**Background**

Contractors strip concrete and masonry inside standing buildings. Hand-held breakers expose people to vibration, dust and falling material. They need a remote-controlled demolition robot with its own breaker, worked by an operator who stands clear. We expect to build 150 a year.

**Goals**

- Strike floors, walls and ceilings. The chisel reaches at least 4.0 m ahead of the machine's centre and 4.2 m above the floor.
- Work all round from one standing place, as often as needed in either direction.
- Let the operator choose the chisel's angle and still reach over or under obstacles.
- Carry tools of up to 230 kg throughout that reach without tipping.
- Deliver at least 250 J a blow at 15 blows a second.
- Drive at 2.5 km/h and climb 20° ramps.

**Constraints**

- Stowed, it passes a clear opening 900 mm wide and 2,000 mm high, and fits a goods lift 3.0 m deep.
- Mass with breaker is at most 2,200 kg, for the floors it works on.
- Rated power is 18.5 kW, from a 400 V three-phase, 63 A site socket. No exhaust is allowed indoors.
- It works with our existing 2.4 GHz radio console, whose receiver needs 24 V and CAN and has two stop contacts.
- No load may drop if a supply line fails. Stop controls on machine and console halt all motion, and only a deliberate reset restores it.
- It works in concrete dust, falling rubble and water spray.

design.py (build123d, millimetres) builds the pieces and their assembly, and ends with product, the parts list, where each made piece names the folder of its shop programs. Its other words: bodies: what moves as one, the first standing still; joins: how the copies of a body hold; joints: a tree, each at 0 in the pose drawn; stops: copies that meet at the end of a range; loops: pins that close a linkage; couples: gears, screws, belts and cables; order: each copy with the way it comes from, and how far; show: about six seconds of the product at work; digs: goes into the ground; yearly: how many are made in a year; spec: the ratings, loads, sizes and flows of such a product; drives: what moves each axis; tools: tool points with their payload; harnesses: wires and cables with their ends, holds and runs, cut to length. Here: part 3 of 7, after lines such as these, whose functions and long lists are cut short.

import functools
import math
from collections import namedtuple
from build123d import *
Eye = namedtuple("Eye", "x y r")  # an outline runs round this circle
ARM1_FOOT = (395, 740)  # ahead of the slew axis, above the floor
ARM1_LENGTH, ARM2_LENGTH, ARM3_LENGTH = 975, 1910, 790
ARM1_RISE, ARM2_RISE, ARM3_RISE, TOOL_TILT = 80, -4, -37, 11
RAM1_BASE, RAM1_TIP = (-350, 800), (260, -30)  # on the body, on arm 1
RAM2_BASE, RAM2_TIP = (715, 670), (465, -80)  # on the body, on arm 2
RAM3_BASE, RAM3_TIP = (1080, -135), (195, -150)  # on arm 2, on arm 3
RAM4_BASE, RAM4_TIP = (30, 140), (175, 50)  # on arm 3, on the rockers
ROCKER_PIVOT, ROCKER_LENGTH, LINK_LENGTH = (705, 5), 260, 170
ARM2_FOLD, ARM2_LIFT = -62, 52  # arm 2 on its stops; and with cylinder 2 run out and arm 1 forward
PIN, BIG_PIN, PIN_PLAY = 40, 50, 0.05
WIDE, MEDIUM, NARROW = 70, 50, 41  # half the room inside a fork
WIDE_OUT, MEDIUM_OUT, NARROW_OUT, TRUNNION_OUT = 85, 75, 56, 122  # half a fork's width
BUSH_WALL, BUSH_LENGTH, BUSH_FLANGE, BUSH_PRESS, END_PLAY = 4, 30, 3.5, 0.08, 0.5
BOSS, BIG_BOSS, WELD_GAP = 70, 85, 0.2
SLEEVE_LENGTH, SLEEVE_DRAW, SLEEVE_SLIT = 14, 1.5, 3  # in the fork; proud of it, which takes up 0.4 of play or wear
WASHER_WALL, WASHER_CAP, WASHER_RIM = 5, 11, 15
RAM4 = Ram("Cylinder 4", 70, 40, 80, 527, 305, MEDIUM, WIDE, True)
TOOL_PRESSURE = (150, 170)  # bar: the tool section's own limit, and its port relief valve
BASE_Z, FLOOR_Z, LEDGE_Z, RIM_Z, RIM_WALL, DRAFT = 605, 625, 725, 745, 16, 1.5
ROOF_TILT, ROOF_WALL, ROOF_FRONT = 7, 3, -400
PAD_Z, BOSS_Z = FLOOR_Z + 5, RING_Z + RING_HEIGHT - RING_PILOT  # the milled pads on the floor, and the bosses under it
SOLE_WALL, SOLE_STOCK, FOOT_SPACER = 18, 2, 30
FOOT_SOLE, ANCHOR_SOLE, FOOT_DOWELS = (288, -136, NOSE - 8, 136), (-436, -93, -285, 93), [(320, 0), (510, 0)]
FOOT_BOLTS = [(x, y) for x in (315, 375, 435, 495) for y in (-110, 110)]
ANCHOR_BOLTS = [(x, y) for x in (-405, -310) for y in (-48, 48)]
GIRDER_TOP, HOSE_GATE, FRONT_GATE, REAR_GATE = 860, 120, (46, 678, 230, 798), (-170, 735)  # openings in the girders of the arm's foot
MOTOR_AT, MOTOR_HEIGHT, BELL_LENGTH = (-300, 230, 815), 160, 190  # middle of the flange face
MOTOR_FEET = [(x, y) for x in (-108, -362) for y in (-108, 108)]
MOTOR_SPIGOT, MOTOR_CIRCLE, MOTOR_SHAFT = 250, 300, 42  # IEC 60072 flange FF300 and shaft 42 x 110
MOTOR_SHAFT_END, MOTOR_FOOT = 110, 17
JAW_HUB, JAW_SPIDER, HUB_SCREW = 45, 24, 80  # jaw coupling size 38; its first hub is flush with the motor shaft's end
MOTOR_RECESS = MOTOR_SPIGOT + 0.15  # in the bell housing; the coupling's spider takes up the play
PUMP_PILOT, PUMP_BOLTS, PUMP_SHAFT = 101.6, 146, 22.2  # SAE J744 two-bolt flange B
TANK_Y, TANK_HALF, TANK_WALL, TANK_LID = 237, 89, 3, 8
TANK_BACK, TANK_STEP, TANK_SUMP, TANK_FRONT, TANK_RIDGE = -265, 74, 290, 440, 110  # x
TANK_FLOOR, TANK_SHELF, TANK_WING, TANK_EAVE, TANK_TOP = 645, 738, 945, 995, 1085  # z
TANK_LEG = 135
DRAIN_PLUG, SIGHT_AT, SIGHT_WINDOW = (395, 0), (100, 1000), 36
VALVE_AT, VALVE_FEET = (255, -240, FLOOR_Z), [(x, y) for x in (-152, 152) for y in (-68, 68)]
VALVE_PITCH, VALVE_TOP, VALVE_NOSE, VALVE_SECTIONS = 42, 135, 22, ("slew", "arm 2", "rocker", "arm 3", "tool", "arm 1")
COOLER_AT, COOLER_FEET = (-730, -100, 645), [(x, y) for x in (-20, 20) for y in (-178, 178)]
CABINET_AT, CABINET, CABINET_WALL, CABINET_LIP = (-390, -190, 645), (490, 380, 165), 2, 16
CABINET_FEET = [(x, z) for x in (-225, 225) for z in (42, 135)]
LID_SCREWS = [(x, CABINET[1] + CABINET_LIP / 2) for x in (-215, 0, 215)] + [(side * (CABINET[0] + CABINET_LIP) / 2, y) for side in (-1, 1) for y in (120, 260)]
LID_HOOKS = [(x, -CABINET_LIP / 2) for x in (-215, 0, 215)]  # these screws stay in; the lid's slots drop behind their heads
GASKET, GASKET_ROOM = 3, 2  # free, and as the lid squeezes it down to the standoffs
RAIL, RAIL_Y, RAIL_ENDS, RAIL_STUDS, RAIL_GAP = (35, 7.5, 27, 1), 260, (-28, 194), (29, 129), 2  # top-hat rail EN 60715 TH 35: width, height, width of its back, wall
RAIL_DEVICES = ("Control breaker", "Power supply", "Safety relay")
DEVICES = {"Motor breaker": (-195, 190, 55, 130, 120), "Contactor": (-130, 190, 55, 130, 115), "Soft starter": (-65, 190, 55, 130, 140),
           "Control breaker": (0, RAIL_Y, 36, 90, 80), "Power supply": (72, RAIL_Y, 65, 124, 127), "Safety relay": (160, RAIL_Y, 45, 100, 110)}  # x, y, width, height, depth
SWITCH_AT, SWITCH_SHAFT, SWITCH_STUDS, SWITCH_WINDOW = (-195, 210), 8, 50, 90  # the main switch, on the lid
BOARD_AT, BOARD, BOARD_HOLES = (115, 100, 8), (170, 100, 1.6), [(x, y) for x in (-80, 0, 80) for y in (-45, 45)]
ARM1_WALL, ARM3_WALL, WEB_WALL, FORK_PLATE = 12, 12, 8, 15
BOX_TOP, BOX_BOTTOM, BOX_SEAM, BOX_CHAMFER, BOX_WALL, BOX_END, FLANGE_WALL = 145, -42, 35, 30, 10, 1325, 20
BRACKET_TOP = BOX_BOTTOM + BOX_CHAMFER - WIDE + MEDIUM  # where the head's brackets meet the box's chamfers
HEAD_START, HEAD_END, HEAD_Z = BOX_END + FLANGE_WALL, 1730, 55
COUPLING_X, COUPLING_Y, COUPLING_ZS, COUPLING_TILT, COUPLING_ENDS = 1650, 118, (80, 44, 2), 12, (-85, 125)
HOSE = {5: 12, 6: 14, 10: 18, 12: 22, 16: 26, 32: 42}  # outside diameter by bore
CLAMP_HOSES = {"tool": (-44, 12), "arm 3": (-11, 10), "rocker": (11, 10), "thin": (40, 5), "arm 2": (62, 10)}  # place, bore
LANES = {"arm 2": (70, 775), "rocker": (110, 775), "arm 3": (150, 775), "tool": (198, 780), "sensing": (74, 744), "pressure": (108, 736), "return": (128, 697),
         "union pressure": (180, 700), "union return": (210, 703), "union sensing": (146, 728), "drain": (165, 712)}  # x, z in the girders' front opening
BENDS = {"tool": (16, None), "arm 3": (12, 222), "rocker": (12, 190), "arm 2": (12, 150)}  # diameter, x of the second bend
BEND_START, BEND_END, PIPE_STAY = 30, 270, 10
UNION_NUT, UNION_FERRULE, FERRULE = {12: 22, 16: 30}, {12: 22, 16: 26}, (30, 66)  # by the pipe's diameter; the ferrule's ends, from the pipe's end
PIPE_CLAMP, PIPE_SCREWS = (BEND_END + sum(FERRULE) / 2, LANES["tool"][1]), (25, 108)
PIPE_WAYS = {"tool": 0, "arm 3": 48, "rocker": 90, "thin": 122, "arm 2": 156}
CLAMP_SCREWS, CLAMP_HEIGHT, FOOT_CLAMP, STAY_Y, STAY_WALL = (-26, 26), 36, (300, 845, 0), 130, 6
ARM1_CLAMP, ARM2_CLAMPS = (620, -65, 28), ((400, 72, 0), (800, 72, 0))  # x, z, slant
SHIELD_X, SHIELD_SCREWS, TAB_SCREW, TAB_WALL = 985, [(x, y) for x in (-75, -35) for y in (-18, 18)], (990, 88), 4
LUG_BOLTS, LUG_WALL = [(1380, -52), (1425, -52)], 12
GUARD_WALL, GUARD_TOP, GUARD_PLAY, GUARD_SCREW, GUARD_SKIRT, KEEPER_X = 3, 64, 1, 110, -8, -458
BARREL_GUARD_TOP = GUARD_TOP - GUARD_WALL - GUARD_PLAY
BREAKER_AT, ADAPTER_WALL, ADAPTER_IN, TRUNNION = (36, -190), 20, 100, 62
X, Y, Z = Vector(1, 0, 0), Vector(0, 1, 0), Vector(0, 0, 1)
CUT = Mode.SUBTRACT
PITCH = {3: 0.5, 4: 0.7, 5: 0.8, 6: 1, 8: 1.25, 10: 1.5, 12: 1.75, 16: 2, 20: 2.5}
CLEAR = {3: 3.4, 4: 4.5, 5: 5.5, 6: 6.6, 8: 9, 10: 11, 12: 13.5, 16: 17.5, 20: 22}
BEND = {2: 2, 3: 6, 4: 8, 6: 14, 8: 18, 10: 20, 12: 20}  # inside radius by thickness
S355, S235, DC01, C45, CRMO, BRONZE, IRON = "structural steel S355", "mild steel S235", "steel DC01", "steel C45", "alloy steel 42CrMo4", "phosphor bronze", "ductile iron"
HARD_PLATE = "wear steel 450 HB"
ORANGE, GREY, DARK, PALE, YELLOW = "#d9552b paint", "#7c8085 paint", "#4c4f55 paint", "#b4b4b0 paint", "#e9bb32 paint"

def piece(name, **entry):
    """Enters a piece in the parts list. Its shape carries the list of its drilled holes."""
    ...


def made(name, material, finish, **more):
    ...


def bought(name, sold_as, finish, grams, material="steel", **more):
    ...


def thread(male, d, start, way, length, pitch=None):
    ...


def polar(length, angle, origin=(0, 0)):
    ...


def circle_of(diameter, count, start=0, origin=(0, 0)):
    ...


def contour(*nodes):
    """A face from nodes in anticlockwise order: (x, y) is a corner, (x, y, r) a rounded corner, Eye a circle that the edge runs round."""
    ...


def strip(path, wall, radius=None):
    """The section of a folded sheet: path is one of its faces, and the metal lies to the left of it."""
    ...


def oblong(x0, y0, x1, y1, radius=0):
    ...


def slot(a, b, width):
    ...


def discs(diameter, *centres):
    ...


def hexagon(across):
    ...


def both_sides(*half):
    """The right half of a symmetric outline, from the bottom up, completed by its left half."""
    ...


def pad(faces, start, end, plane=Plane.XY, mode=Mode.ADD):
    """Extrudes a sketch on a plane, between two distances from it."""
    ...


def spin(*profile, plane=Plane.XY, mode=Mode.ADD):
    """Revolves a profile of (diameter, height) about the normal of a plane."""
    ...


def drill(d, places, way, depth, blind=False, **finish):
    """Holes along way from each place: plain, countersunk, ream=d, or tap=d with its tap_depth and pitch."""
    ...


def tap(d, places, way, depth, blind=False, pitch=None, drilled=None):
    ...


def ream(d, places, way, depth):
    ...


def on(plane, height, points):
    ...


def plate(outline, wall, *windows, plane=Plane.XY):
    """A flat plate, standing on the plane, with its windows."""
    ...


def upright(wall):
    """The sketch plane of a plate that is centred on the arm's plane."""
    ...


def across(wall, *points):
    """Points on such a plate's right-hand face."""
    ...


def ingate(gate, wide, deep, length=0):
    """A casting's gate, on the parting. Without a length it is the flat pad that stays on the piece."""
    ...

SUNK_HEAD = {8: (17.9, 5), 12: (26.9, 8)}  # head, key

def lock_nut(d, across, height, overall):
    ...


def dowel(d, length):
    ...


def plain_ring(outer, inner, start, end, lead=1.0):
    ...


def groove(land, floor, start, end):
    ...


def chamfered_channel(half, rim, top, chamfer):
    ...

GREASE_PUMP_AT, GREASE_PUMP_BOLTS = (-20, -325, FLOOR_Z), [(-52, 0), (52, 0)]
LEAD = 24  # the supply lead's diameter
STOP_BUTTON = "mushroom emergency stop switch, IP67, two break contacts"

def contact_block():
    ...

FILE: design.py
@bought("Stop contacts", STOP_BUTTON, "grey plastic", 32, "PA6", threads=[thread(False, 22, (0, 0, -ROOF_WALL), -Z, 11, 1.5)])
def make_stop_contacts():
    return contact_block()


RESET_BUTTON = "flush push-button switch, IP67, one make contact"


@bought("Reset button", RESET_BUTTON, "blue plastic", 18, "PA6", threads=[thread(True, 22, (0, 0, 0), -Z, 13, 1.5)])
def make_reset_button():
    with BuildPart() as button:
        spin((0, -13), (22, -13), (22, 0), (29.5, 0), (29.5, 11), (23, 11), (23, 10), (0, 10))
    return button.part


@bought("Reset contacts", RESET_BUTTON, "grey plastic", 22, "PA6", threads=[thread(False, 22, (0, 0, -ROOF_WALL), -Z, 11, 1.5)])
def make_reset_contacts():
    return contact_block()


# ================================================================ power unit: z along the shaft from the motor's flange, y up
MOTOR = "compact induction motor 18.5 kW, 2 poles, 2930 rpm, 400 V 34 A, with feet and a squared FF300 flange"
PUMP = "variable axial piston pump 23 cm3, load sensing with power limiter, 65 l/min, 250 bar, SAE B"
COUPLING = "jaw coupling size 38 with elastomer spider, bores 42 and 22.2, keyed"
PUMP_PORTS, PUMP_INLET, PUMP_DRAIN = 95, (5, -125), (80, -35, 35)  # the face of the port block; the suction port in it; the knee of the case drain's elbow
PUMP_OUTLET, OUTLET_WAY, OUTLET_NOSE = Vector(-40, -86, PUMP_PORTS + 22), Vector(-1, 0, 1).normalized(), 26  # the knee of the outlet's elbow of 45 degrees
FLANGE_FLAT = 138  # a stock IEC 160 frame would not fit under the hood: this is a long 132 frame, ordered with the shaft, height and spigot of a 160


@bought("Motor stator", MOTOR, "#2f3236 paint", 78000, "aluminium")
def make_motor_stator():
    with BuildPart() as motor:
        spin((0, -455), (220, -455), (262, -430), (262, -375), (244, -375), (244, -45), (200, -35), (200, -16), (350, -16), (350, 0), (MOTOR_SPIGOT - 0.04, 0), (MOTOR_SPIGOT - 0.04, 4), (MOTOR_SHAFT + 0.1, 4),
             (MOTOR_SHAFT + 0.1, -70), (141, -70), (141, -340), (0, -340))
        pad(oblong(-FLANGE_FLAT, -FLANGE_FLAT, FLANGE_FLAT, FLANGE_FLAT), -460, 10, mode=Mode.INTERSECT)
        pad([Rot(0, 0, 15 * k) * oblong(120, -2, 137, 2) for k in range(24)], -370, -85)  # cooling fins
        pad([oblong(x - 22, -MOTOR_HEIGHT, x + 22, MOTOR_FOOT - MOTOR_HEIGHT) for x in (-108, 108)] + [oblong(x - 10, 5 - MOTOR_HEIGHT, x + 10, -80) for x in (-80, 80)], -385, -85)
        pad(oblong(-65, 110, 65, 195, 8), -230, -90)  # terminal box
        pad(discs(CLEAR[16], *circle_of(MOTOR_CIRCLE, 4, 45)), -16, 0, mode=CUT)
        drill(CLEAR[10], [(y, -MOTOR_HEIGHT, x) for x, y in MOTOR_FEET], Y, MOTOR_FOOT)
    return motor.part


@bought("Motor rotor", MOTOR, "steel", 27000)
def make_motor_rotor():
    with BuildPart() as rotor:
        spin((0, -339.9), (140, -339.9), (140, -70.1), (MOTOR_SHAFT, -70.1), (MOTOR_SHAFT, MOTOR_SHAFT_END), (0, MOTOR_SHAFT_END))
        pad(oblong(-6, 15, 6, 24), 15, 105)  # key 12 x 8
    return rotor.part


@piece("Set screw", bought="ISO4026 M8x12")
def make_set_screw():
    with BuildPart() as screw:
        pad(discs(8), -12, 0)
        pad(hexagon(4), -4, 0, mode=CUT)
    return screw.part


@bought("Coupling", COUPLING, "steel", 2600, threads=[thread(False, 8, (0, 40, HUB_SCREW), -Y, 16)])
def make_coupling():
    start, spider = MOTOR_SHAFT_END - JAW_HUB, MOTOR_SHAFT_END + JAW_SPIDER
    end = spider + JAW_HUB
    with BuildPart() as coupling:
        spin((MOTOR_SHAFT, start), (80, start), *groove(80, 76, MOTOR_SHAFT_END, spider), (80, spider + 8), (66, spider + 8), (66, end), (PUMP_SHAFT, end), (PUMP_SHAFT, spider), (0, spider),
             (0, MOTOR_SHAFT_END), (MOTOR_SHAFT, MOTOR_SHAFT_END))
        pad(oblong(-6, 15, 6, 24.3), start, MOTOR_SHAFT_END, mode=CUT)
        pad(oblong(-3.2, 8, 3.2, 14.2), spider, end, mode=CUT)
        tap(8, [(0, 40, HUB_SCREW)], -Y, 16)
    return coupling.part


@made("Bell housing", "aluminium A356", "aluminium")
def make_bell_housing():
    with BuildPart() as bell:
        add([bell_casting(), ingate(Plane((FLANGE_FLAT, 0, 0)), 39.6, 12)])
        add(bell_core(), mode=CUT)
        pad(discs(MOTOR_RECESS), 0, 5, mode=CUT)
        pad(discs(PUMP_PILOT), BELL_LENGTH - 30, BELL_LENGTH, mode=CUT)
        tap(16, on(Plane.XY, 0, circle_of(MOTOR_CIRCLE, 4, 45)), Z, 20)
        tap(12, on(Plane.XY, BELL_LENGTH, circle_of(PUMP_BOLTS, 2)), -Z, 18)
    return bell.part


def bell_casting(stock=0):
    """A cone on a square flange; stock is left on both faces."""
    with BuildPart() as bell:
        extrude(Plane.XY.offset(-stock) * oblong(-FLANGE_FLAT, -FLANGE_FLAT, FLANGE_FLAT, FLANGE_FLAT, 40), 20 + stock, taper=DRAFT)
        spin((0, 20), (246, 20), (232, 28), (190, BELL_LENGTH), *[(189, BELL_LENGTH + stock)] * bool(stock), (0, BELL_LENGTH + stock))
    return bell.part


def bell_core():
    return Solid.make_cone(111, 84, BELL_LENGTH + 12, Plane((0, 0, -30)))


@bought("Pump", PUMP, "#2f3236 paint", 15000, "cast iron", threads=[thread(False, 42, (*PUMP_INLET, PUMP_PORTS), -Z, 18, 2)])
def make_pump():
    with BuildPart() as pump:
        pad(discs(PUMP_PILOT - 0.05), -9, 0)
        plate(contour(Eye(-PUMP_BOLTS / 2, 0, 15), Eye(0, -2, 58), Eye(PUMP_BOLTS / 2, 0, 15), Eye(0, 2, 58)), 14, *discs(CLEAR[12], *circle_of(PUMP_BOLTS, 2)))
        pad(oblong(-58, -66, 58, 66, 28), 14, 165)
        pad(oblong(-30, 66, 30, 105, 5), 70, 160)  # load-sensing regulator
        pad(contour((-55, -154), (40, -154), (40, -60), (-55, -60)), 30, PUMP_PORTS)  # port block
        pad(discs(42, PUMP_INLET), PUMP_PORTS - 18, PUMP_PORTS, mode=CUT)
        pad(discs(30, (PUMP_OUTLET.X, PUMP_OUTLET.Y)), PUMP_PORTS, PUMP_OUTLET.Z + 10)
        pad(discs(26), 0, OUTLET_NOSE, Plane(PUMP_OUTLET, z_dir=OUTLET_WAY))
        pad(discs(20, PUMP_DRAIN[1:]), 50, PUMP_DRAIN[0] + 11, Plane.YZ)
        pad(discs(18, PUMP_DRAIN[:2]), PUMP_DRAIN[2], PUMP_DRAIN[2] + VALVE_NOSE)
        pad(discs(PUMP_SHAFT + 0.1), -9, 100, mode=CUT)
        pad(discs(40.1), 9.9, 25.1, mode=CUT)
    return pump.part


@bought("Pump shaft", PUMP, "steel", 450)
def make_pump_shaft():
    with BuildPart() as shaft:
        pad(discs(PUMP_SHAFT), -45, 99.9)
        pad(discs(40), 10, 25)  # its locating bearing
        pad(oblong(-3.2, 8, 3.2, 14), -43, -18)  # key 6.35
    return shaft.part


# ================================================================ tank, valves and cooler
FILTER_AT, BREATHER_AT, SUCTION_AT, BAFFLE = (-160, -12), (50, 0), (15, 690), (200, 940)

TANK_SLOPE = Pos(TANK_RIDGE, 0, TANK_TOP) * Rot(0, math.degrees(math.atan2(TANK_TOP - TANK_EAVE, TANK_FRONT - TANK_RIDGE)), 0) * Pos(165, 0, TANK_LID)  # middle of the hand hole
HATCH, HATCH_WALL, HATCH_SCREWS = (200, 110), 4, [(x, y) for x in (-112, 0, 112) for y in (-67, 0, 67) if x or y]
SOCKET_LENGTH, TAIL_LENGTH = 14, 56
TANK_PORTS = {"plug": (Vector(*DRAIN_PLUG, TANK_FLOOR), -Z), "heat": (Vector(TANK_SUMP, 68, 705), -X), "pump": (Vector(44, 68, TANK_WING), -Z), "motors": (Vector(TANK_SUMP, -55, 700), -X)}


@made("Tank shell", S235, DARK)
def make_tank_shell():
    with BuildPart() as shell:
        pad(strip([(TANK_BACK, TANK_TOP), (TANK_BACK, TANK_WING), (TANK_STEP, TANK_WING), (TANK_STEP, TANK_SHELF), (TANK_SUMP, TANK_SHELF), (TANK_SUMP, TANK_FLOOR), (TANK_FRONT, TANK_FLOOR)], TANK_WALL),
            TANK_WALL - TANK_HALF, TANK_HALF - TANK_WALL, Plane.XZ)
        pad(discs(42, SUCTION_AT), TANK_SUMP, TANK_SUMP + TANK_WALL, Plane.YZ, CUT)
        for seat, out in TANK_PORTS.values():
            pad(discs(20), -TANK_WALL, 0, Plane(seat, z_dir=out), CUT)
    return shell.part


def tank_side(*windows):
    """It stands 4 proud of the shell for the weld, and runs down into a leg."""
    fall = 4 * (TANK_TOP - TANK_EAVE) / (TANK_FRONT - TANK_RIDGE)
    leg = [(TANK_LEG - 16, TANK_SHELF - 4, 10), (TANK_LEG - 16, TANK_FLOOR), (TANK_LEG + 16, TANK_FLOOR), (TANK_LEG + 16, TANK_SHELF - 4, 10)]
    outline = contour((TANK_BACK - 4, TANK_TOP), (TANK_BACK - 4, TANK_WING - 4, 10), (TANK_STEP - 4, TANK_WING - 4, 4), (TANK_STEP - 4, TANK_SHELF - 4, 10), *leg, (TANK_SUMP - 4, TANK_SHELF - 4, 4),
                      (TANK_SUMP - 4, TANK_FLOOR), (TANK_FRONT + 4, TANK_FLOOR), (TANK_FRONT + 4, TANK_EAVE - fall), (TANK_RIDGE, TANK_TOP, BEND[TANK_LID]))
    with BuildPart() as side:
        plate(outline, TANK_WALL, *windows, plane=upright(TANK_WALL))
    return side.part


@made("Tank side", S235, DARK)
def make_tank_side():
    return tank_side()


@made("Tank outer side", S235, DARK)
def make_tank_outer_side():
    return tank_side(*discs(32, SIGHT_AT))


@made("Tank front", S235, DARK)
def make_tank_front():
    with BuildPart() as front:
        plate(oblong(TANK_WALL - TANK_HALF, TANK_FLOOR + TANK_WALL, TANK_HALF - TANK_WALL, TANK_EAVE), TANK_WALL, plane=Plane.YZ.offset(TANK_FRONT - TANK_WALL))
    return front.part


@made("Tank baffle", S235, DARK)
def make_tank_baffle():
    """Return oil runs the wing's length and over this weir, and sheds its air; the cut corners let the shelf drain."""
    (x, top), half, shelf = BAFFLE, TANK_HALF - TANK_WALL, TANK_SHELF + TANK_WALL
    with BuildPart() as baffle:
        plate(contour(*both_sides((half - 20, shelf), (half, shelf + 20), (half, top))), TANK_WALL, plane=Plane.YZ.offset(x))
    return baffle.part


def hatch_outline(grow):
    return oblong(-HATCH[0] / 2 - grow, -HATCH[1] / 2 - grow, HATCH[0] / 2 + grow, HATCH[1] / 2 + grow, 12)


@made("Tank top", S235, DARK)
def make_tank_top():
    slope, eave = Plane(TANK_SLOPE), (TANK_SLOPE * Pos(182, 0, -TANK_LID)).position
    with BuildPart() as top:
        pad(strip([(TANK_BACK - 6, TANK_TOP), (TANK_RIDGE, TANK_TOP), (eave.X, eave.Z)], TANK_LID), -TANK_HALF - 3, TANK_HALF + 3, Plane.XZ)
        pad(discs(66, FILTER_AT), TANK_TOP, TANK_TOP + TANK_LID, mode=CUT)
        pad(hatch_outline(0), -TANK_LID, 0, slope, CUT)
        tap(6, on(slope, 0, HATCH_SCREWS), -slope.z_dir, TANK_LID)
        tap(8, on(Plane.XY, TANK_TOP + TANK_LID, circle_of(96, 2, 90, FILTER_AT)), -Z, TANK_LID)
        tap(20, on(Plane.XY, TANK_TOP + TANK_LID, [BREATHER_AT]), -Z, TANK_LID, pitch=1.5)
    return top.part


@made("Tank hatch", S235, DARK)
def make_tank_hatch():
    with BuildPart() as hatch:
        plate(hatch_outline(22), HATCH_WALL, *discs(CLEAR[6], *HATCH_SCREWS))
    return hatch.part


@made("Hatch gasket", "rubber NBR", "black rubber")
def make_hatch_gasket():
    with BuildPart() as gasket:
        plate(hatch_outline(22), GASKET, hatch_outline(0), *discs(CLEAR[6], *HATCH_SCREWS))
    return gasket.part


@made("Tank foot", S235, DARK)
def make_tank_foot():
    with BuildPart() as foot:
        plate(oblong(-45, -16, 11, 16, 5), TANK_FLOOR - FLOOR_Z)
        drill(CLEAR[10], [(0, 0, 0)], Z, TANK_FLOOR - FLOOR_Z)
    return foot.part


@made("Tank socket", S235, DARK, threads=[thread(False, 30, (0, 0, 0), Z, SOCKET_LENGTH, 1.5)])
def make_tank_socket():
    return plain_ring(45, 30, 0, SOCKET_LENGTH, 0)


@made("Suction socket", S235, DARK, threads=[thread(False, 42, (0, 0, 0), Z, SOCKET_LENGTH, 2)])
def make_suction_socket():
    return plain_ring(56, 42, 0, SOCKET_LENGTH, 0)


@made("Drain socket", S235, DARK)
def make_drain_socket():
    with BuildPart() as boss:
        pad(discs(30), 0, SOCKET_LENGTH)
        tap(18, [(0, 0, SOCKET_LENGTH)], -Z, SOCKET_LENGTH, pitch=1.5)
    return boss.part


@bought("Drain plug", "magnetic drain plug M18 x 1.5 with captive seal", "zinc steel", 35, threads=[thread(True, 18, (0, 0, 0), -Z, 12, 1.5)])
def make_drain_plug():
    return headed_plug(18, 12, 24, 8)


@bought("Drain nipple", "straight stud coupling ISO 8434-1, 10L to M18 x 1.5, with captive seal", "zinc steel", 50, threads=[thread(True, 18, (0, 0, 0), -Z, 12, 1.5)])
def make_drain_nipple():
    with BuildPart() as nipple:
        spin((8, -12), (18, -12), (18, 0), (16, 0), (16, VALVE_NOSE), (8, VALVE_NOSE))
        plate(hexagon(24), 10, *discs(8))
    return nipple.part


@bought("Oil sensor", "oil temperature sensor M18 x 1.5 with captive seal and lead", "brass", 60, "brass", threads=[thread(True, 18, (0, 0, 0), -Z, 12, 1.5)])
def make_oil_sensor():
    with BuildPart() as sensor:
        spin((0, -45), (8, -45), (8, -12), (18, -12), (18, 0), (0, 0))
        pad(hexagon(24), 0, 9)
    return sensor.part


@bought("Sight glass", "oil sight glass M30 x 1.5", "brass", 70, "brass", threads=[thread(True, 30, (0, 0, 0), -Z, 10, 1.5)])
def make_sight_glass():
    with BuildPart() as glass:
        pad(discs(30), -10, 0)
        pad(hexagon(36), 0, 9)
    return glass.part


@bought("Suction tail", "full-bore hose end M42 x 2 with swivel nut and crimped ferrule, DN32", "zinc steel", 420, threads=[thread(True, 42, (0, 0, 0), -Z, 13, 2)])
def make_suction_tail():
    with BuildPart() as tail:
        spin((32, -13), (42, -13), (42, 18), (48, 20), (48, TAIL_LENGTH), (32, TAIL_LENGTH))  # 1.35 m/s at full flow
        plate(hexagon(50), 14, *discs(32))
    return tail.part


@bought("Return filter", "tank-top return filter 10 um, 100 l/min, with flange seal and clogging switch", "aluminium", 1300, "aluminium")
def make_return_filter():
    with BuildPart() as head:
        spin((0, -132), (64, -132), (64, 0), (78, 0), (78, 55), (60, 64), (0, 64))
        pad(slot((-48, 0), (48, 0), 22), 0, 8)
        pad(hexagon(24), 64, 74)
        pad(discs(CLEAR[8], *circle_of(96, 2)), 0, 8, mode=CUT)
    return head.part


@bought("Breather", "filler breather M20 x 1.5, 10 um, with splash guard and roll-over valve", "black plastic", 80, "PA6", threads=[thread(True, 20, (0, 0, 0), -Z, 10, 1.5)])
def make_breather():
    with BuildPart() as cap:
        spin((0, -10), (20, -10), (20, 0), (30, 0), (30, 12), (48, 14), (48, 40), (40, 45), (0, 45))
    return cap.part


def valve_port(section, side):
    """The knee of a section's fitting, and the way that it points."""
    x, y = VALVE_PITCH * (VALVE_SECTIONS.index(section) - 2.5), 25 * side
    if section == "slew":
        return Vector(x, y, VALVE_TOP), Z
    if section == "arm 1":
        return Vector(x, y, VALVE_TOP + 180), Vector(polar(1, 160))
    return (Vector(x, y, VALVE_TOP + 15), Vector(-0.8, 0.6)) if side > 0 else (Vector(x, y, FOOT_CLAMP[1] + CLAMP_HOSES[section][0] - FLOOR_Z), Vector(-0.8, -0.6))


@bought("Main valve block", "load-sensing proportional valve, 6 sections, 80 l/min, 24 V, spools with A and B open to tank in neutral, with main and port relief valves, "
        f"tool section limited to {TOOL_PRESSURE[0]} bar with port relief at {TOOL_PRESSURE[1]}, pressure sensor and elbow fittings", "blackened steel", 27000, "cast iron")
def make_main_valve_block():
    sections = [VALVE_PITCH * (k - 2.5) for k in range(6)]
    with BuildPart() as block:
        pad(oblong(-165, -48, 165, 48), 25, VALVE_TOP - 10)
        pad([oblong(x - 20, -52, x + 20, 52, 3) for x in (-147, *sections, 147)], 25, VALVE_TOP)
        pad(discs(34, *[(x, 70) for x in sections]), -88, 88, Plane.XZ)  # solenoids
        pad([oblong(x - 13, y - 22 * (y > 0) - 13 * (y < 0), x + 13, y + 13 * (y > 0) + 22 * (y < 0)) for x, y in VALVE_FEET], 0, 30)
        pad(discs(CLEAR[10], *VALVE_FEET), 0, 30, mode=CUT)
        for knee, out in [valve_port(section, side) for section in VALVE_SECTIONS for side in (-1, 1)]:
            pad(discs(20, (knee.X, knee.Y)), VALVE_TOP, knee.Z + 11)
            pad(discs(18), 0, VALVE_NOSE, Plane(knee, z_dir=out))
    return block.part


@bought("Oil cooler", "oil cooler 320 x 380 with guarded fan 24 V 90 W", "aluminium", 9500, "aluminium")
def make_oil_cooler():
    with BuildPart() as cooler:
        pad(oblong(-30, -160, 30, 160, 4), 0, 380)
        pad([oblong(-140, z, 140, z + 6) for z in range(45, 335, 16)], -30, -24, Plane.YZ, CUT)  # air ways
        pad([oblong(-34, y - 22, 34, y + 22, 10) for _, y in COOLER_FEET[:2]], 0, 6)
        spin((0, 30), (290, 30), (280, 66), (268, 66), (268, 36), (100, 36), (100, 80), (0, 80), plane=Plane((0, 0, 200), z_dir=X))  # fan and shroud
        pad([Pos(0, 200) * Rot(0, 0, 45 * k) * oblong(45, -3, 137, 3) for k in range(8)], 60, 66, Plane.YZ)
        pad(discs(CLEAR[8], *COOLER_FEET), 0, 6, mode=CUT)
    return cooler.part


@bought("Grease pump", "breaker grease pump 24 V with 400 g cartridge", "grey plastic", 2200, "aluminium")
def make_grease_pump():
    with BuildPart() as pump:
        plate(oblong(-64, -32, 64, 32, 8), 5, *discs(CLEAR[8], *GREASE_PUMP_BOLTS))
        pad(oblong(-38, -32, 38, 32, 8), 5, 90)
        spin((0, 90), (58, 90), (58, 290), (48, 300), (0, 300))
    return pump.part


# ================================================================ electrical cabinet: x along it, y up, z out from its back
POWER_GLANDS, BACK_GLANDS, EARTH_STUDS = [(-120, 342), (-65, 40)], [(222, 105), (222, 60)], [(-55, 350), (-10, 40), (20, 362), (118, 360)]  # in the back
OUTER_STUD, LID_STUD = (-205, 70), (118, 200)  # they earth the baseplate and the lid
DEVICE_STUDS = [(x, y + way * (tall / 2 + 8)) for name, (x, y, _, tall, _) in DEVICES.items() if name not in RAIL_DEVICES for way in (1, -1)]
END_GLANDS = [(55, 65), (125, 100)]  # in the front end: y, z
ROOF_GLANDS = [(160, 60), (215, 60)]  # in the top: x, z


@made("Cabinet shell", DC01, PALE)
def make_cabinet_shell():
    long, high, deep = CABINET
    wall = CABINET_WALL
    with BuildPart() as shell:
        pad(strip([(0, deep - wall), (0, 0), (high, 0), (high, deep - wall)], wall), -long / 2, long / 2, Plane.YZ)
        pad(discs(CLEAR[8], *CABINET_FEET), -wall, 0, Plane.XZ, CUT)
        pad(discs(16.3, ROOF_GLANDS[0]) + discs(20.3, ROOF_GLANDS[1]), -high, wall - high, Plane.XZ, CUT)
        pad(discs(40.3, *POWER_GLANDS) + discs(16.3, *BACK_GLANDS) + discs(4.2, *[(BOARD_AT[0] + x, BOARD_AT[1] + y) for x, y in BOARD_HOLES]), 0, wall, mode=CUT)
        pad(discs(6, *EARTH_STUDS, OUTER_STUD) + discs(4, *DEVICE_STUDS, *[(x, RAIL_Y) for x in RAIL_STUDS]), 0, wall, mode=CUT)
    return shell.part


def cabinet_end(side):
    (long, high, deep), wall = CABINET, CABINET_WALL
    glands = discs(25.3, END_GLANDS[0]) + discs(16.3, END_GLANDS[1]) if side > 0 else []
    with BuildPart() as end:
        plate(oblong(0, 0, high, deep - wall), wall, *glands, plane=Plane.YZ.offset((side * (long + wall) - wall) / 2))
    return end.part


@made("Cabinet rear end", DC01, PALE)
def make_cabinet_rear_end():
    return cabinet_end(-1)


@made("Cabinet front end", DC01, PALE)
def make_cabinet_front_end():
    return cabinet_end(1)


def lid_outline():
    return oblong(-CABINET[0] / 2 - CABINET_LIP, -CABINET_LIP, CABINET[0] / 2 + CABINET_LIP, CABINET[1] + CABINET_LIP, 6)


def lid_rim(wall):
    plate(lid_outline(), wall, oblong(4 - CABINET[0] / 2, 4, CABINET[0] / 2 - 4, CABINET[1] - 4, 6), *discs(7.1, *LID_SCREWS, *LID_HOOKS))


@made("Cabinet frame", DC01, PALE)
def make_cabinet_frame():
    with BuildPart() as frame:
        lid_rim(CABINET_WALL)
    return frame.part


@made("Cabinet gasket", "foam", "black rubber")
def make_cabinet_gasket():
    with BuildPart() as gasket:
        lid_rim(GASKET)  # closed-cell EPDM with an adhesive back
    return gasket.part


@made("Cabinet lid", DC01, PALE)
def make_cabinet_lid():
    with BuildPart() as lid:
        plate(lid_outline(), CABINET_WALL, *discs(CLEAR[4], *LID_SCREWS), *discs(6, LID_STUD), *discs(SWITCH_SHAFT + 4, SWITCH_AT), *discs(4, *circle_of(SWITCH_STUDS, 2, 0, SWITCH_AT)),
              *[slot((x, y - CABINET_LIP), (x, y), CLEAR[4]) for x, y in LID_HOOKS])
    return lid.part


def housing_side(tall, deep, back=0):
    """With a terminal shoulder at each end."""
    return contour(*both_sides((tall / 2, back), (tall / 2, 0.75 * deep), (tall / 4, 0.75 * deep), (tall / 4, deep)))


def switchgear(wide, tall, deep):
    """A housing with a fixing lug at each end."""
    with BuildPart() as unit:
        plate(oblong(-10, -tall / 2 - 14, 10, tall / 2 + 14, 3), 4, *discs(CLEAR[4], (0, tall / 2 + 8), (0, -tall / 2 - 8)))
        pad(housing_side(tall, deep), -wide / 2, wide / 2, Plane.YZ)
    return unit.part


def rail_unit(wide, tall, deep):
    """A housing whose hook and sprung latch close behind the rail's flanges."""
    half, high, under = RAIL[0] / 2, RAIL[1], RAIL[1] - RAIL[3]
    with BuildPart() as unit:
        pad(housing_side(tall, deep, RAIL_GAP), -wide / 2, wide / 2, Plane.YZ)
        pad(contour(*both_sides((half + 1, RAIL_GAP), (half - 0.6, under - 1), (half - 0.6, under), (half, under), (half, high))), -wide / 2, wide / 2, Plane.YZ, CUT)
        pad([oblong(-half, high, 1 - half, 26), oblong(-half - 3.5, RAIL_GAP, -half - 2, 26)], -wide / 2, wide / 2, Plane.YZ, CUT)
    return unit.part


@bought("Mounting rail", "top-hat rail EN 60715 TH 35 x 7.5, slotted, 222 long", "zinc steel", 75)
def make_mounting_rail():
    wide, high, back, wall = RAIL
    with BuildPart() as rail:
        pad(contour(*both_sides((back / 2, 0), (back / 2, high - wall), (wide / 2, high - wall), (wide / 2, high), (back / 2 - wall, high), (back / 2 - wall, wall))), *RAIL_ENDS, Plane.YZ)
        pad([slot((x - 7, 0), (x + 7, 0), CLEAR[4]) for x in RAIL_STUDS], 0, wall, mode=CUT)
    return rail.part


@bought("Rail stop", "snap-on end bracket for TH 35 rail", "grey plastic", 6, "PA6")
def make_rail_stop():
    return rail_unit(6, 48, 38)


@bought("Motor breaker", "motor circuit breaker and isolator 400 V 40 A with overload and phase-failure trip", "grey plastic", 1050, "PA6")
def make_motor_breaker():
    _, y, *size = DEVICES["Motor breaker"]
    with BuildPart() as unit:
        add(switchgear(*size))
        pad(Pos(0, SWITCH_AT[1] - y) * square_shaft(0.2), size[2] - 12, size[2], mode=CUT)
    return unit.part


def square_shaft(play=0):
    half = (SWITCH_SHAFT + play) / 2
    return oblong(-half, -half, half, half)


@bought("Main switch handle", "door-coupling rotary handle with shaft and gasket, padlockable, IP65", "red plastic", 140, "PA6")
def make_main_switch_handle():
    """Works the motor breaker from outside: it isolates the machine, and resets an overload trip."""
    with BuildPart() as handle:
        plate(discs(66), 4, *discs(CLEAR[4], *circle_of(SWITCH_STUDS, 2)))
        pad(discs(36), 4, 12)
        pad(slot((0, -22), (0, 22), 14), 12, 28)
        pad(discs(8, (18, 20)), -7, 7, Plane.YZ, CUT)  # for a padlock
        pad(square_shaft(), DEVICES["Motor breaker"][4] - 10 - CABINET[2] - GASKET_ROOM, 0)
    return handle.part


@bought("Contactor", "contactor 3 poles 400 V 40 A AC-3, coil 24 V, with mirror contact", "grey plastic", 1000, "PA6")
def make_contactor():
    return switchgear(*DEVICES["Contactor"][2:])


@bought("Soft starter", "soft starter 400 V 18.5 kW with phase monitor", "dark grey plastic", 1300, "PA6")
def make_soft_starter():
    return switchgear(*DEVICES["Soft starter"][2:])


@bought("Control breaker", "miniature circuit breaker, 2 poles, 400 V C6", "grey plastic", 240, "PA6")
def make_control_breaker():
    return rail_unit(*DEVICES["Control breaker"][2:])


@bought("Power supply", "power supply 400 V to 24 V 480 W, 30 A for 4 s, three outputs with slow fuses of 7.5 A", "aluminium", 1100, "aluminium")
def make_power_supply():
    return rail_unit(*DEVICES["Power supply"][2:])


@bought("Safety relay", "two-channel safety relay 24 V 8 A with monitored reset and feedback loop", "yellow plastic", 220, "PA6")
def make_safety_relay():
    return rail_unit(*DEVICES["Safety relay"][2:])


@bought("Radio receiver", "industrial radio receiver 2.4 GHz, CAN, 24 V, with two stop contacts and a reset line between loop-through sockets", "black plastic", 450, "PA6")
def make_radio_receiver():
    return switchgear(80, 120, 45)


def cable_gland(size, across, bore):
    with BuildPart() as gland:
        spin((bore + 3, -11), (size, -11), (size, 0), (across - 2, 0), (across - 2, 22), (bore + 6, 30), (bore, 30), (bore, 18), (bore + 3, 16))
        plate(hexagon(across), 6, *discs(bore + 3))
    return gland.part


def gland_nut(size, across):
    with BuildPart() as nut:
        plate(hexagon(across), 6, *discs(size))
    return nut.part


@bought("Power gland", "cable gland M40 x 1.5, IP68", "black plastic", 55, "PA6", threads=[thread(True, 40, (0, 0, 0), -Z, 11, 1.5)])
def make_power_gland():
    return cable_gland(40, 48, LEAD)


@bought("Power gland nut", "lock nut M40 x 1.5", "black plastic", 9, "PA6", threads=[thread(False, 40, (0, 0, 0), Z, 6, 1.5)])
def make_power_gland_nut():
    return gland_nut(40, 48)


@bought("Signal gland", "cable gland M16 x 1.5, IP68", "black plastic", 10, "PA6", threads=[thread(True, 16, (0, 0, 0), -Z, 11, 1.5)])
def make_signal_gland():
    return cable_gland(16, 22, 7.5)


@bought("Loom gland", "cable gland M25 x 1.5, IP68", "black plastic", 20, "PA6", threads=[thread(True, 25, (0, 0, 0), -Z, 11, 1.5)])
def make_loom_gland():
    return cable_gland(25, 32, 12)


@bought("Roof gland", "cable gland M20 x 1.5, IP68", "black plastic", 14, "PA6", threads=[thread(True, 20, (0, 0, 0), -Z, 11, 1.5)])
def make_roof_gland():
    return cable_gland(20, 26, 11)


@bought("Roof gland nut", "lock nut M20 x 1.5", "black plastic", 3, "PA6", threads=[thread(False, 20, (0, 0, 0), Z, 6, 1.5)])
def make_roof_gland_nut():
    return gland_nut(20, 26)


@bought("Signal gland nut", "lock nut M16 x 1.5", "black plastic", 2, "PA6", threads=[thread(False, 16, (0, 0, 0), Z, 6, 1.5)])
def make_signal_gland_nut():
    return gland_nut(16, 22)


@bought("Loom gland nut", "lock nut M25 x 1.5", "black plastic", 4, "PA6", threads=[thread(False, 25, (0, 0, 0), Z, 6, 1.5)])
def make_loom_gland_nut():
    return gland_nut(25, 32)


@piece("Standoff", bought="STANDOFF M3x8")
def make_standoff():
    return plain_ring(4.2, 3, 0, 8, 0)


@piece("Lid standoff", bought="STANDOFF M4x4")
def make_lid_standoff():
    return plain_ring(7.1, 4, 0, CABINET_WALL + GASKET_ROOM, 0)


@piece("Device stud", bought="STUD M4x12")
def make_device_stud():
    with BuildPart() as stud:
        pad(discs(4), 0, 12)
    return stud.part


@piece("Earth stud", bought="STUD M6x20")
def make_earth_stud():
    with BuildPart() as stud:
        pad(discs(6), 0, 20)
    return stud.part


@piece("Earth nut", bought="ISO7040 M6")
def make_earth_nut():
    return lock_nut(6, 10, 5.2, 7)


@made("Controller board", "FR4", "green")
def make_controller_board():
    long, wide, thick = BOARD
    with BuildPart() as board:
        plate(oblong(-long / 2, -wide / 2, long / 2, wide / 2), thick, *discs(3.2, *BOARD_HOLES))
    return board.part


# ================================================================ arm foot: two girders on two soles, which close the forces of cylinders 1 and 2
def sole_plate(field, bolts, dowels=(), stock=0):
    """Stock is left under it, to be faced after welding."""
    with BuildPart() as sole:
        plate(oblong(*field, 10), SOLE_WALL + stock, plane=Plane.XY.offset(-stock))
        drill(CLEAR[20], on(Plane.XY, SOLE_WALL, bolts), -Z, SOLE_WALL + stock)
        if dowels:
            ream(16.05, on(Plane.XY, SOLE_WALL, dowels), -Z, SOLE_WALL + stock)
    return sole.part


@made("Foot sole", S355, DARK)
def make_foot_sole():
    return sole_plate(FOOT_SOLE, FOOT_BOLTS, FOOT_DOWELS)


@made("Foot spacer", C45, "blackened steel")
def make_foot_spacer():
    """Lengthens a bolt's grip, so that it keeps its preload"""
    return plain_ring(36, 21, 0, FOOT_SPACER, 0.5)


@bought("Foot dowel", "dowel pin ISO 8734 16 x 40", "steel", 62)
def make_foot_dowel():
    return dowel(16, 40)


def front_gate(grow):
    x0, z0, x1, z1 = FRONT_GATE
    return oblong(x0 - grow, z0 - grow, x1 + grow, z1 + grow, 30 + grow)


@made("Foot cheek", S355, ORANGE)
def make_foot_cheek():
    top = PAD_Z + SOLE_WALL
    outline = contour((-428, top), (600, top), Eye(*RAM2_BASE, 45), (612, GIRDER_TOP, 60), Eye(*RAM1_BASE, GIRDER_TOP - RAM1_BASE[1]))
    with BuildPart() as cheek:
        plate(outline, FORK_PLATE, front_gate(0), *discs(HOSE_GATE, REAR_GATE), *discs(16, clamp_holes(FOOT_CLAMP)[0]), plane=upright(FORK_PLATE))
        ream(BIG_PIN, across(FORK_PLATE, ARM1_FOOT), Y, FORK_PLATE)
        ream(PIN, across(FORK_PLATE, RAM1_BASE, RAM2_BASE), Y, FORK_PLATE)
    return cheek.part


@made("Anchor sole", S355, DARK)
def make_anchor_sole():
    return sole_plate(ANCHOR_SOLE, ANCHOR_BOLTS)


@bought("Hose grommet", "rubber edge trim for 15 mm plate, 370 long", "black rubber", 45, "rubber EPDM")
def make_hose_grommet():
    half = FORK_PLATE / 2
    with BuildPart() as trim:
        spin((HOSE_GATE - 5, -half - 2), (HOSE_GATE + 6, -half - 2), *groove(HOSE_GATE + 6, HOSE_GATE, -half, half), (HOSE_GATE + 6, half + 2), (HOSE_GATE - 5, half + 2))
    return trim.part


@bought("Gate grommet", "rubber edge trim for 15 mm plate, 550 long", "black rubber", 65, "rubber EPDM")
def make_gate_grommet():
    half = FORK_PLATE / 2
    with BuildPart() as trim:
        plate(front_gate(3), FORK_PLATE + 4, front_gate(-2.5), plane=upright(FORK_PLATE + 4))
        pad(front_gate(4) - front_gate(0), -half, half, Plane.XZ, CUT)
    return trim.part


# ================================================================ arm 1
ARM1_WINDOW = slot((775, 0), (875, 0), 60)
ARM1_EYE, ARM1_KNEE, ARM1_FRONT = 62, (560, -140), [(10, -55), (560, -120), (965, -56)]
ARM1_REAR, ARM1_DOUBLER = [(480, 32), (965, 47)], (700, 925)
ARM1_POCKET = (195, 315)  # its floor, under cylinder 1's eye


def clamp_holes(at):
    return [polar(z, 90 + at[2], at) for z in CLAMP_SCREWS]


@made("Arm 1 side", S355, ORANGE)
def make_arm_1_side():
    with BuildPart() as side:
        plate(contour(Eye(0, 0, ARM1_EYE), (*ARM1_KNEE, 900), Eye(ARM1_LENGTH, 0, ARM1_EYE), (560, 48, 2000)), ARM1_WALL,
              *discs(BIG_BOSS + WELD_GAP, (0, 0), (ARM1_LENGTH, 0)), *discs(BOSS + WELD_GAP, RAM1_TIP), plane=upright(ARM1_WALL))
        tap(6, across(ARM1_WALL, *clamp_holes(ARM1_CLAMP)), Y, ARM1_WALL)
    return side.part


def web_window(start, end):
    """The oval window near the head of arm 1, square to the web that runs from start to end."""
    way = Vector(end[0] - start[0], 0, end[1] - start[1]).normalized()
    pad(Pos(-end[0], 0) * ARM1_WINDOW, -20, 20, Plane((end[0], 0, end[1]), x_dir=way, z_dir=way.cross(Y)), CUT)


@made("Arm 1 front web", S355, ORANGE)
def make_arm_1_front_web():
    with BuildPart() as web:
        pad(strip(ARM1_FRONT, WEB_WALL), -MEDIUM, MEDIUM, Plane.XZ)
        web_window(*ARM1_FRONT[1:])
    return web.part


def on_front_web(x):
    """A point of the front web's inner face, under the knee."""
    (x0, z0), (x1, z1), _ = ARM1_FRONT
    slope = (z1 - z0) / (x1 - x0)
    return x, z0 + slope * (x - x0) + WEB_WALL * math.hypot(1, slope)


@made("Arm 1 rear web", S355, ORANGE)
def make_arm_1_rear_web():
    """Runs down to the front web above cylinder 1's eye, as the foot web does below it: the slew torque passes from one closed box to the other."""
    path = [on_front_web(ARM1_POCKET[1]), *ARM1_REAR]
    slope = Plane(pivot(path[0], rise_of(*path[:2])))
    with BuildPart() as web:
        pad(strip(path, WEB_WALL), -MEDIUM, MEDIUM, Plane.XZ)
        web_window(*path[1:])
        pad(discs(10, (18, 0)), 0, WEB_WALL, slope, CUT)  # drains the box
    return web.part


@made("Arm 1 foot web", S355, ORANGE)
def make_arm_1_foot_web():
    path = [(0, BIG_BOSS / 2), (150, 34), on_front_web(ARM1_POCKET[0])]
    with BuildPart() as web:
        pad(strip(path, WEB_WALL), -MEDIUM, MEDIUM, Plane.XZ)
        pad(slot((-20, 0), (0, 0), 30), 0, WEB_WALL, Plane(pivot(path[0], rise_of(*path[:2]))), CUT)  # round the grease nipple
    return web.part


@made("Arm 1 doubler", S355, ORANGE)
def make_arm_1_doubler():
    """Frames the window behind each web, and takes the arm's twist round it. It is welded all round and in the window, the last seam through the opposite window"""
    start, end = ARM1_DOUBLER
    with BuildPart() as doubler:
        plate(oblong(start, -MEDIUM, end, MEDIUM), FORK_PLATE, ARM1_WINDOW)
    return doubler.part


# ================================================================ arm 2 and its head
@made("Arm 2 upper shell", S355, ORANGE)
def make_arm_2_upper_shell():
    with BuildPart() as shell:
        pad(strip(chamfered_channel(WIDE, BOX_SEAM, BOX_TOP, BOX_CHAMFER), BOX_WALL), 85, BOX_END, Plane.YZ)
        for side in (1, -1):
            tap(6, [(x, side * WIDE, z) for x, z in clamp_holes(ARM2_CLAMPS[1])], Y * -side, BOX_WALL)
            tap(8, [(TAB_SCREW[0], side * WIDE, TAB_SCREW[1])], Y * -side, BOX_WALL)
        tap(8, [(SHIELD_X + x, y, BOX_TOP) for x, y in SHIELD_SCREWS], -Z, BOX_WALL)
    return shell.part


@made("Arm 2 lower shell", S355, ORANGE)
def make_arm_2_lower_shell():
    with BuildPart() as shell:
        pad(strip([(-y, -z) for y, z in chamfered_channel(WIDE, -BOX_SEAM, -BOX_BOTTOM, BOX_CHAMFER)], BOX_WALL), 270, BOX_END, Plane.YZ)
        drill(24, [(RAM2_TIP[0] + 20, 0, BOX_BOTTOM)], Z, BOX_WALL)  # drains the box, and clears cylinder 2's grease nipple when folded
    return shell.part


@made("Arm 2 cheek", S355, ORANGE)
def make_arm_2_cheek():
    with BuildPart() as cheek:
        plate(contour(Eye(0, 0, 64), (230, -5, 200), Eye(*RAM2_TIP, 50), (640, -55, 30), (660, 15, 20), (590, 55, 20), (470, 60, 30), (435, 115, 15), (60, 115, 60)), FORK_PLATE, plane=upright(FORK_PLATE))
        ream(BIG_PIN, across(FORK_PLATE, (0, 0)), Y, FORK_PLATE)
        ream(PIN, across(FORK_PLATE, RAM2_TIP), Y, FORK_PLATE)
        tap(6, across(FORK_PLATE, *clamp_holes(ARM2_CLAMPS[0])), Y, FORK_PLATE)
    return cheek.part


@made("Fold stop", S355, ORANGE)
def make_fold_stop():
    """Inside each cheek, under the shell's rim. Folded, it lies flat on the edge of arm 1; the pair bears the stalled cylinders' 150 kN at 60 MPa"""
    knee = Vector(ARM1_LENGTH - ARM1_KNEE[0], -ARM1_KNEE[1])
    flare = math.degrees(math.atan2(knee.Y, knee.X) - math.asin(ARM1_EYE / knee.length))
    slope = math.radians(180 + ARM2_RISE - ARM1_RISE + ARM2_FOLD - flare)
    face = [(x, ARM1_EYE / math.cos(slope) - x * math.tan(slope)) for x in (150, 250)]
    with BuildPart() as stop:
        plate(contour(*face, (265, BOX_SEAM), (135, BOX_SEAM)), WIDE - MEDIUM, plane=upright(WIDE - MEDIUM))
    return stop.part


@made("Head flange", S355, DARK)
def make_head_flange():
    side, top = WIDE + 5, BOX_TOP + 5
    with BuildPart() as flange:
        plate(contour(*both_sides((MEDIUM, BOX_BOTTOM - 5), (MEDIUM, BRACKET_TOP), (side, BRACKET_TOP), (side, top - BOX_CHAMFER, 15), (side - BOX_CHAMFER, top, 15))), FLANGE_WALL, plane=Plane.YZ)
    return flange.part


@made("Head tube", S355, DARK)
def make_head_tube():
    with BuildPart() as box:
        plate(oblong(-MEDIUM, -80, MEDIUM, 80, 12), HEAD_END - HEAD_START, oblong(6 - MEDIUM, -74, MEDIUM - 6, 74, 6), plane=Plane.YZ)
    return box.part


@made("Head bracket", S355, DARK)
def make_head_bracket():
    wall = WIDE - MEDIUM
    with BuildPart() as bracket:
        plate(contour(Eye(*RAM3_BASE, 56), (1190, -100, 60), (1480, -92, 150), (HEAD_END - 10, -15, 10), (HEAD_END - 10, 115, 10), (HEAD_START, 115), (HEAD_START, BRACKET_TOP), (1050, BRACKET_TOP)), wall,
              *discs(BOSS + WELD_GAP, RAM3_BASE), plane=upright(wall))
        tap(10, across(wall, *LUG_BOLTS), Y, wall)
    return bracket.part


@made("Box lug", S355, ORANGE)
def make_box_lug():
    """Guards the lower corner of the box's end."""
    with BuildPart() as lug:
        plate(contour((HEAD_START + 5, -80, 6), Eye(*LUG_BOLTS[1], 22), (HEAD_START + 5, -15, 6)), LUG_WALL, plane=upright(LUG_WALL))
        drill(CLEAR[10], across(LUG_WALL, *LUG_BOLTS), Y, LUG_WALL)
    return lug.part


@made("Head fork", S355, DARK)
def make_head_fork():
    with BuildPart() as fork:
        plate(contour((1460, -20, 25), (1700, -48, 100), Eye(ARM2_LENGTH, 0, 58), (1800, 108, 60), (1460, 108, 25)), FORK_PLATE, plane=upright(FORK_PLATE))
        ream(BIG_PIN, across(FORK_PLATE, (ARM2_LENGTH, 0)), Y, FORK_PLATE)
    return fork.part


@made("Coupling plate", S355, DARK)
def make_coupling_plate():
    with BuildPart() as wall:
        plate(contour((WIDE_OUT, -36), (145, -36, 12), (145, 118), (WIDE_OUT, 118)), 10, plane=Plane.YZ.offset(-5))
        tap(24, [(-5, COUPLING_Y, COUPLING_ZS[2])], X, 10, pitch=1.5)
        tap(20, [(-5, COUPLING_Y, z) for z in COUPLING_ZS[:2]], X, 10, pitch=1.5)
    return wall.part


@made("Coupling guard", S355, DARK)
def make_coupling_guard():
    with BuildPart() as wing:
        pad(strip([(-65, 118), (95, 118), (230, 96)], 6), -48, 48, Plane.XZ)
    return wing.part


def quick_coupling(size, sleeve):
    back, front = COUPLING_ENDS
    with BuildPart() as coupling:
        spin((0, back), (size - 2, back), (size - 2, -45), (size - 6, -43), (size - 6, -30), (size, -28), (size, 0), (sleeve - 6, 0), (sleeve - 6, 22), (sleeve, 24), *groove(sleeve, sleeve - 3, 42, 48), (sleeve, 70),
             (sleeve - 8, 74), (sleeve - 8, 96), (size, 98), (size, front), (0, front))
        pad(hexagon(sleeve - 4), 0, 14)
        pad(hexagon(sleeve - 6), 82, 96)
    return coupling.part


@bought("Tool coupling", "flat-face bulkhead coupling ISO 16028 size 12, M24 x 1.5, with hose ferrules", "zinc steel", 750, threads=[thread(True, 24, (0, 0, 0), -Z, 28, 1.5)])
def make_tool_coupling():
    return quick_coupling(24, 40)


@bought("Line coupling", "bulkhead coupling size 6, M20 x 1.5, with hose ferrules", "zinc steel", 380, threads=[thread(True, 20, (0, 0, 0), -Z, 28, 1.5)])
def make_line_coupling():
    return quick_coupling(20, 30)


def hose_clamp(top):
    return split_clamp(-62, top, {at: HOSE[bore] for at, bore in CLAMP_HOSES.values() if at < top}, CLAMP_SCREWS)


def split_clamp(bottom, top, ways, screws):
    with BuildPart() as clamp:
        plate(oblong(bottom, 0, top, CLAMP_HEIGHT, 4), 36, *[discs(d, (at, CLAMP_HEIGHT / 2))[0] for at, d in ways.items()], plane=Plane.YZ.offset(-18))
        pad(discs(CLEAR[6], *[(0, y) for y in screws]), 0, CLAMP_HEIGHT, mode=CUT)
    return clamp.part

@bought("Hose clamp", "split hose clamp, four ways, with cover plate", "dark grey plastic", 140, "PA6")
def make_hose_clamp():
    return hose_clamp(56)


@bought("Foot clamp", "split hose clamp, five ways, with cover plate", "dark grey plastic", 160, "PA6")
def make_foot_clamp():
    return hose_clamp(78)


@bought("Pipe clamp", "split pipe clamp, five ways, with cover plate", "dark grey plastic", 210, "PA6")
def make_pipe_clamp():
    """Grips the ferrules of the four unions, and the leak-oil hose."""
    return split_clamp(-20, 174, {at: UNION_FERRULE[BENDS[line][0]] if line in BENDS else HOSE[5] for line, at in PIPE_WAYS.items()}, PIPE_SCREWS)


@made("Pipe stay", S355, ORANGE)
def make_pipe_stay():
    x, z = PIPE_CLAMP
    with BuildPart() as stay:
        plate(oblong(x - 28, z, x + 12, z + PIPE_SCREWS[1] + 12, 4), PIPE_STAY, plane=upright(PIPE_STAY))
        tap(6, across(PIPE_STAY, *[(x, z + at) for at in PIPE_SCREWS]), Y, PIPE_STAY)
    return stay.part


BEND_WALL, BEND_RADIUS = 2, 2.5  # the radius in diameters


def bend_corners(line):
    """A pipe's way out of the left girder, up, and forward to its clamp."""
    (x, z), knee = LANES[line], BENDS[line][1]
    y, level = WIDE_OUT + PIPE_STAY + CLAMP_HEIGHT / 2, PIPE_CLAMP[1] + PIPE_WAYS[line]
    return [Vector(x, BEND_START, z), Vector(x, y, z), *([Vector(knee, y, level)] if knee else []), Vector(BEND_END, y, level)]


def pipe_union(d, bore):
    """Pipe nut, union body, the hose's swivel nut and its ferrule."""
    nut, ferrule, (start, end) = UNION_NUT[d], UNION_FERRULE[d], FERRULE
    with BuildPart() as union:
        spin((d, -14), (d + 6, -14), (d + 6, start), (ferrule, start), (ferrule, end), (bore, end), (bore, 0), (d, 0))
        for size, low, high in ((nut, -14, 2), (nut - 3, 4, 11), (nut, 13, start - 2)):
            pad(hexagon(size) - discs(d + 2)[0], low, high)
    return union.part


@bought("Line union", "cutting-ring union ISO 8434-1 12L, 315 bar, with crimped hose end DN10", "zinc steel", 150)
def make_line_union():
    return pipe_union(12, 7)


@bought("Tool union", "cutting-ring union ISO 8434-1 16S, 400 bar, with crimped hose end DN12", "zinc steel", 260)
def make_tool_union():
    return pipe_union(16, 9.5)


def pipe_bend(line):
    d, corners = BENDS[line][0], bend_corners(line)
    with BuildPart() as pipe:
        with BuildLine():
            FilletPolyline(*corners, radius=BEND_RADIUS * d)
        with BuildSketch(Plane(corners[0], z_dir=Y)):
            Circle(d / 2)
            Circle(d / 2 - BEND_WALL, mode=CUT)
        sweep()
    return pipe.part


@made("Tool bend", S235, "zinc steel")
def make_tool_bend():
    return pipe_bend("tool")


@made("Arm 3 bend", S235, "zinc steel")
def make_arm_3_bend():
    return pipe_bend("arm 3")


@made("Rocker bend", S235, "zinc steel")
def make_rocker_bend():
    return pipe_bend("rocker")


@made("Arm 2 bend", S235, "zinc steel")
def make_arm_2_bend():
    return pipe_bend("arm 2")


@made("Hose stay", S355, DARK)
def make_hose_stay():
    (x, z, _), sole = FOOT_CLAMP, PAD_Z + SOLE_WALL
    with BuildPart() as stay:
        plate(contour((x, sole), (x + 90, sole), (x + 20, z - 60, 40), (x + 20, z + 70, 10), (x - 20, z + 70, 10), (x - 20, z - 60, 40)), STAY_WALL, plane=upright(STAY_WALL))
        tap(6, across(STAY_WALL, *clamp_holes(FOOT_CLAMP)), Y, STAY_WALL)
    return stay.part


@made("Arm shield", S355, "#3f4652 paint")
def make_arm_shield():
    with BuildPart() as shield:
        pad(strip([(-95, 0), (0, 0), (0, 145)], 6), -200, 200, Plane.XZ)
        pad(contour(*both_sides((75, -5), (75, 45, 10), (200, 45, 15), (200, 145, 15))), -100, 10, Plane.YZ, Mode.INTERSECT)
        pad(discs(CLEAR[8], *SHIELD_SCREWS), 0, 6, mode=CUT)
    return shield.part


@made("Shield tab", S355, "#3f4652 paint")
def make_shield_tab():
    back = SHIELD_X - 90
    with BuildPart() as tab:
        plate(contour((back, 75, 8), Eye(*TAB_SCREW, 18), (SHIELD_X - 25, BOX_TOP), (back, BOX_TOP)), TAB_WALL, *discs(CLEAR[8], TAB_SCREW), plane=upright(TAB_WALL))
    return tab.part


# ================================================================ arm 3 and the tool linkage
@made("Arm 3 side", S355, ORANGE)
def make_arm_3_side():
    with BuildPart() as side:
        plate(contour(Eye(0, 0, 58), Eye(*RAM3_TIP, 46), (290, -56, 90), Eye(ARM3_LENGTH, 0, 45), (125, 66, 50), Eye(*RAM4_BASE, 46)), ARM3_WALL,
              *discs(BIG_BOSS + WELD_GAP, (0, 0)), *discs(BOSS + WELD_GAP, RAM3_TIP, RAM4_BASE, ROCKER_PIVOT, (ARM3_LENGTH, 0)), plane=upright(ARM3_WALL))
    return side.part


@made("Arm 3 back", S355, ORANGE)
def make_arm_3_back():
    with BuildPart() as web:
        pad(strip([(20, 57), (670, 14)], WEB_WALL), -MEDIUM, MEDIUM, Plane.XZ)
    return web.part


@made("Arm 3 belly", S355, ORANGE)
def make_arm_3_belly():
    with BuildPart() as web:
        pad(strip([(20, -54), (770, -44)], WEB_WALL), -MEDIUM, MEDIUM, Plane.XZ)
    return web.part


def cylinder_guard(half, top, outline, screwed=False):
    with BuildPart() as guard:
        pad(strip([(half, -60), (half, top), (-half, top), (-half, -60)], GUARD_WALL), -500, 500, Plane.YZ)
        pad(contour(*outline), -100, 100, Plane.XZ, Mode.INTERSECT)
        pad(discs(PIN + WASHER_RIM + GUARD_PLAY), -100, 100, Plane.XZ, CUT)
        if screwed:
            pad(discs(20), top - GUARD_WALL, top, mode=CUT)  # for the grease gun
            drill(SUNK_HEAD[8][0] - 2 * GUARD_WALL + 0.6, [(GUARD_SCREW, 0, top)], -Z, GUARD_WALL, countersink=SUNK_HEAD[8][0])
    return guard.part


@made("Barrel guard", S355, DARK)
def make_barrel_guard():
    outline = [Eye(0, 0, 38), (44, GUARD_SKIRT, 6), (400, GUARD_SKIRT, 8), (400, 70), (-36, 70), (-36, 40)]
    return cylinder_guard(MEDIUM_OUT + SLEEVE_DRAW + GUARD_WALL, BARREL_GUARD_TOP, outline, screwed=True)


@made("Rod guard", S355, DARK)
def make_rod_guard():
    return cylinder_guard(WIDE_OUT + END_PLAY + GUARD_WALL, GUARD_TOP, [(-485, -24, 8), (-115, -12, 30), Eye(0, 0, 40), (-25, 46), (-70, 46), (-70, 70), (-485, 70)])


@made("Guard keeper", S355, DARK)
def make_guard_keeper():
    with BuildPart() as keeper:
        Box(20, 12, 12)  # runs under the barrel guard's edge
    return keeper.part


@made("Guard boss", S355, PALE)
def make_guard_boss():
    high = BARREL_GUARD_TOP - GUARD_WALL - RAM4.tube / 2
    with BuildPart() as boss:
        pad(discs(25), 0, high)
        drill(6.8, [(0, 0, high)], -Z, high, tap=8, tap_depth=high, pitch=PITCH[8], countersink=13)
    return boss.part


@made("Rocker", HARD_PLATE, ORANGE)
def make_rocker():
    with BuildPart() as rocker:
        plate(contour(Eye(0, 0, 38), (82, 48, 62), Eye(ROCKER_LENGTH, 0, 46), (205, 96, 120), (55, 92, 120)), FORK_PLATE, plane=upright(FORK_PLATE))
        ream(PIN, across(FORK_PLATE, (0, 0), RAM4_TIP, (ROCKER_LENGTH, 0)), Y, FORK_PLATE)
    return rocker.part


@made("Link bar", S355, ORANGE)
def make_link_bar():
    with BuildPart() as bar:
        plate(oblong(-40, -20, 40, 20, 10), LINK_LENGTH - 50, oblong(-35, -15, 35, 15, 5), plane=Plane.YZ.offset(25))
        pad(discs(BOSS, (0, 0), (LINK_LENGTH, 0)), -50, 50, Plane.XZ, CUT)
    return bar.part


ADAPTER_TOP = BREAKER_AT[1] + ADAPTER_WALL
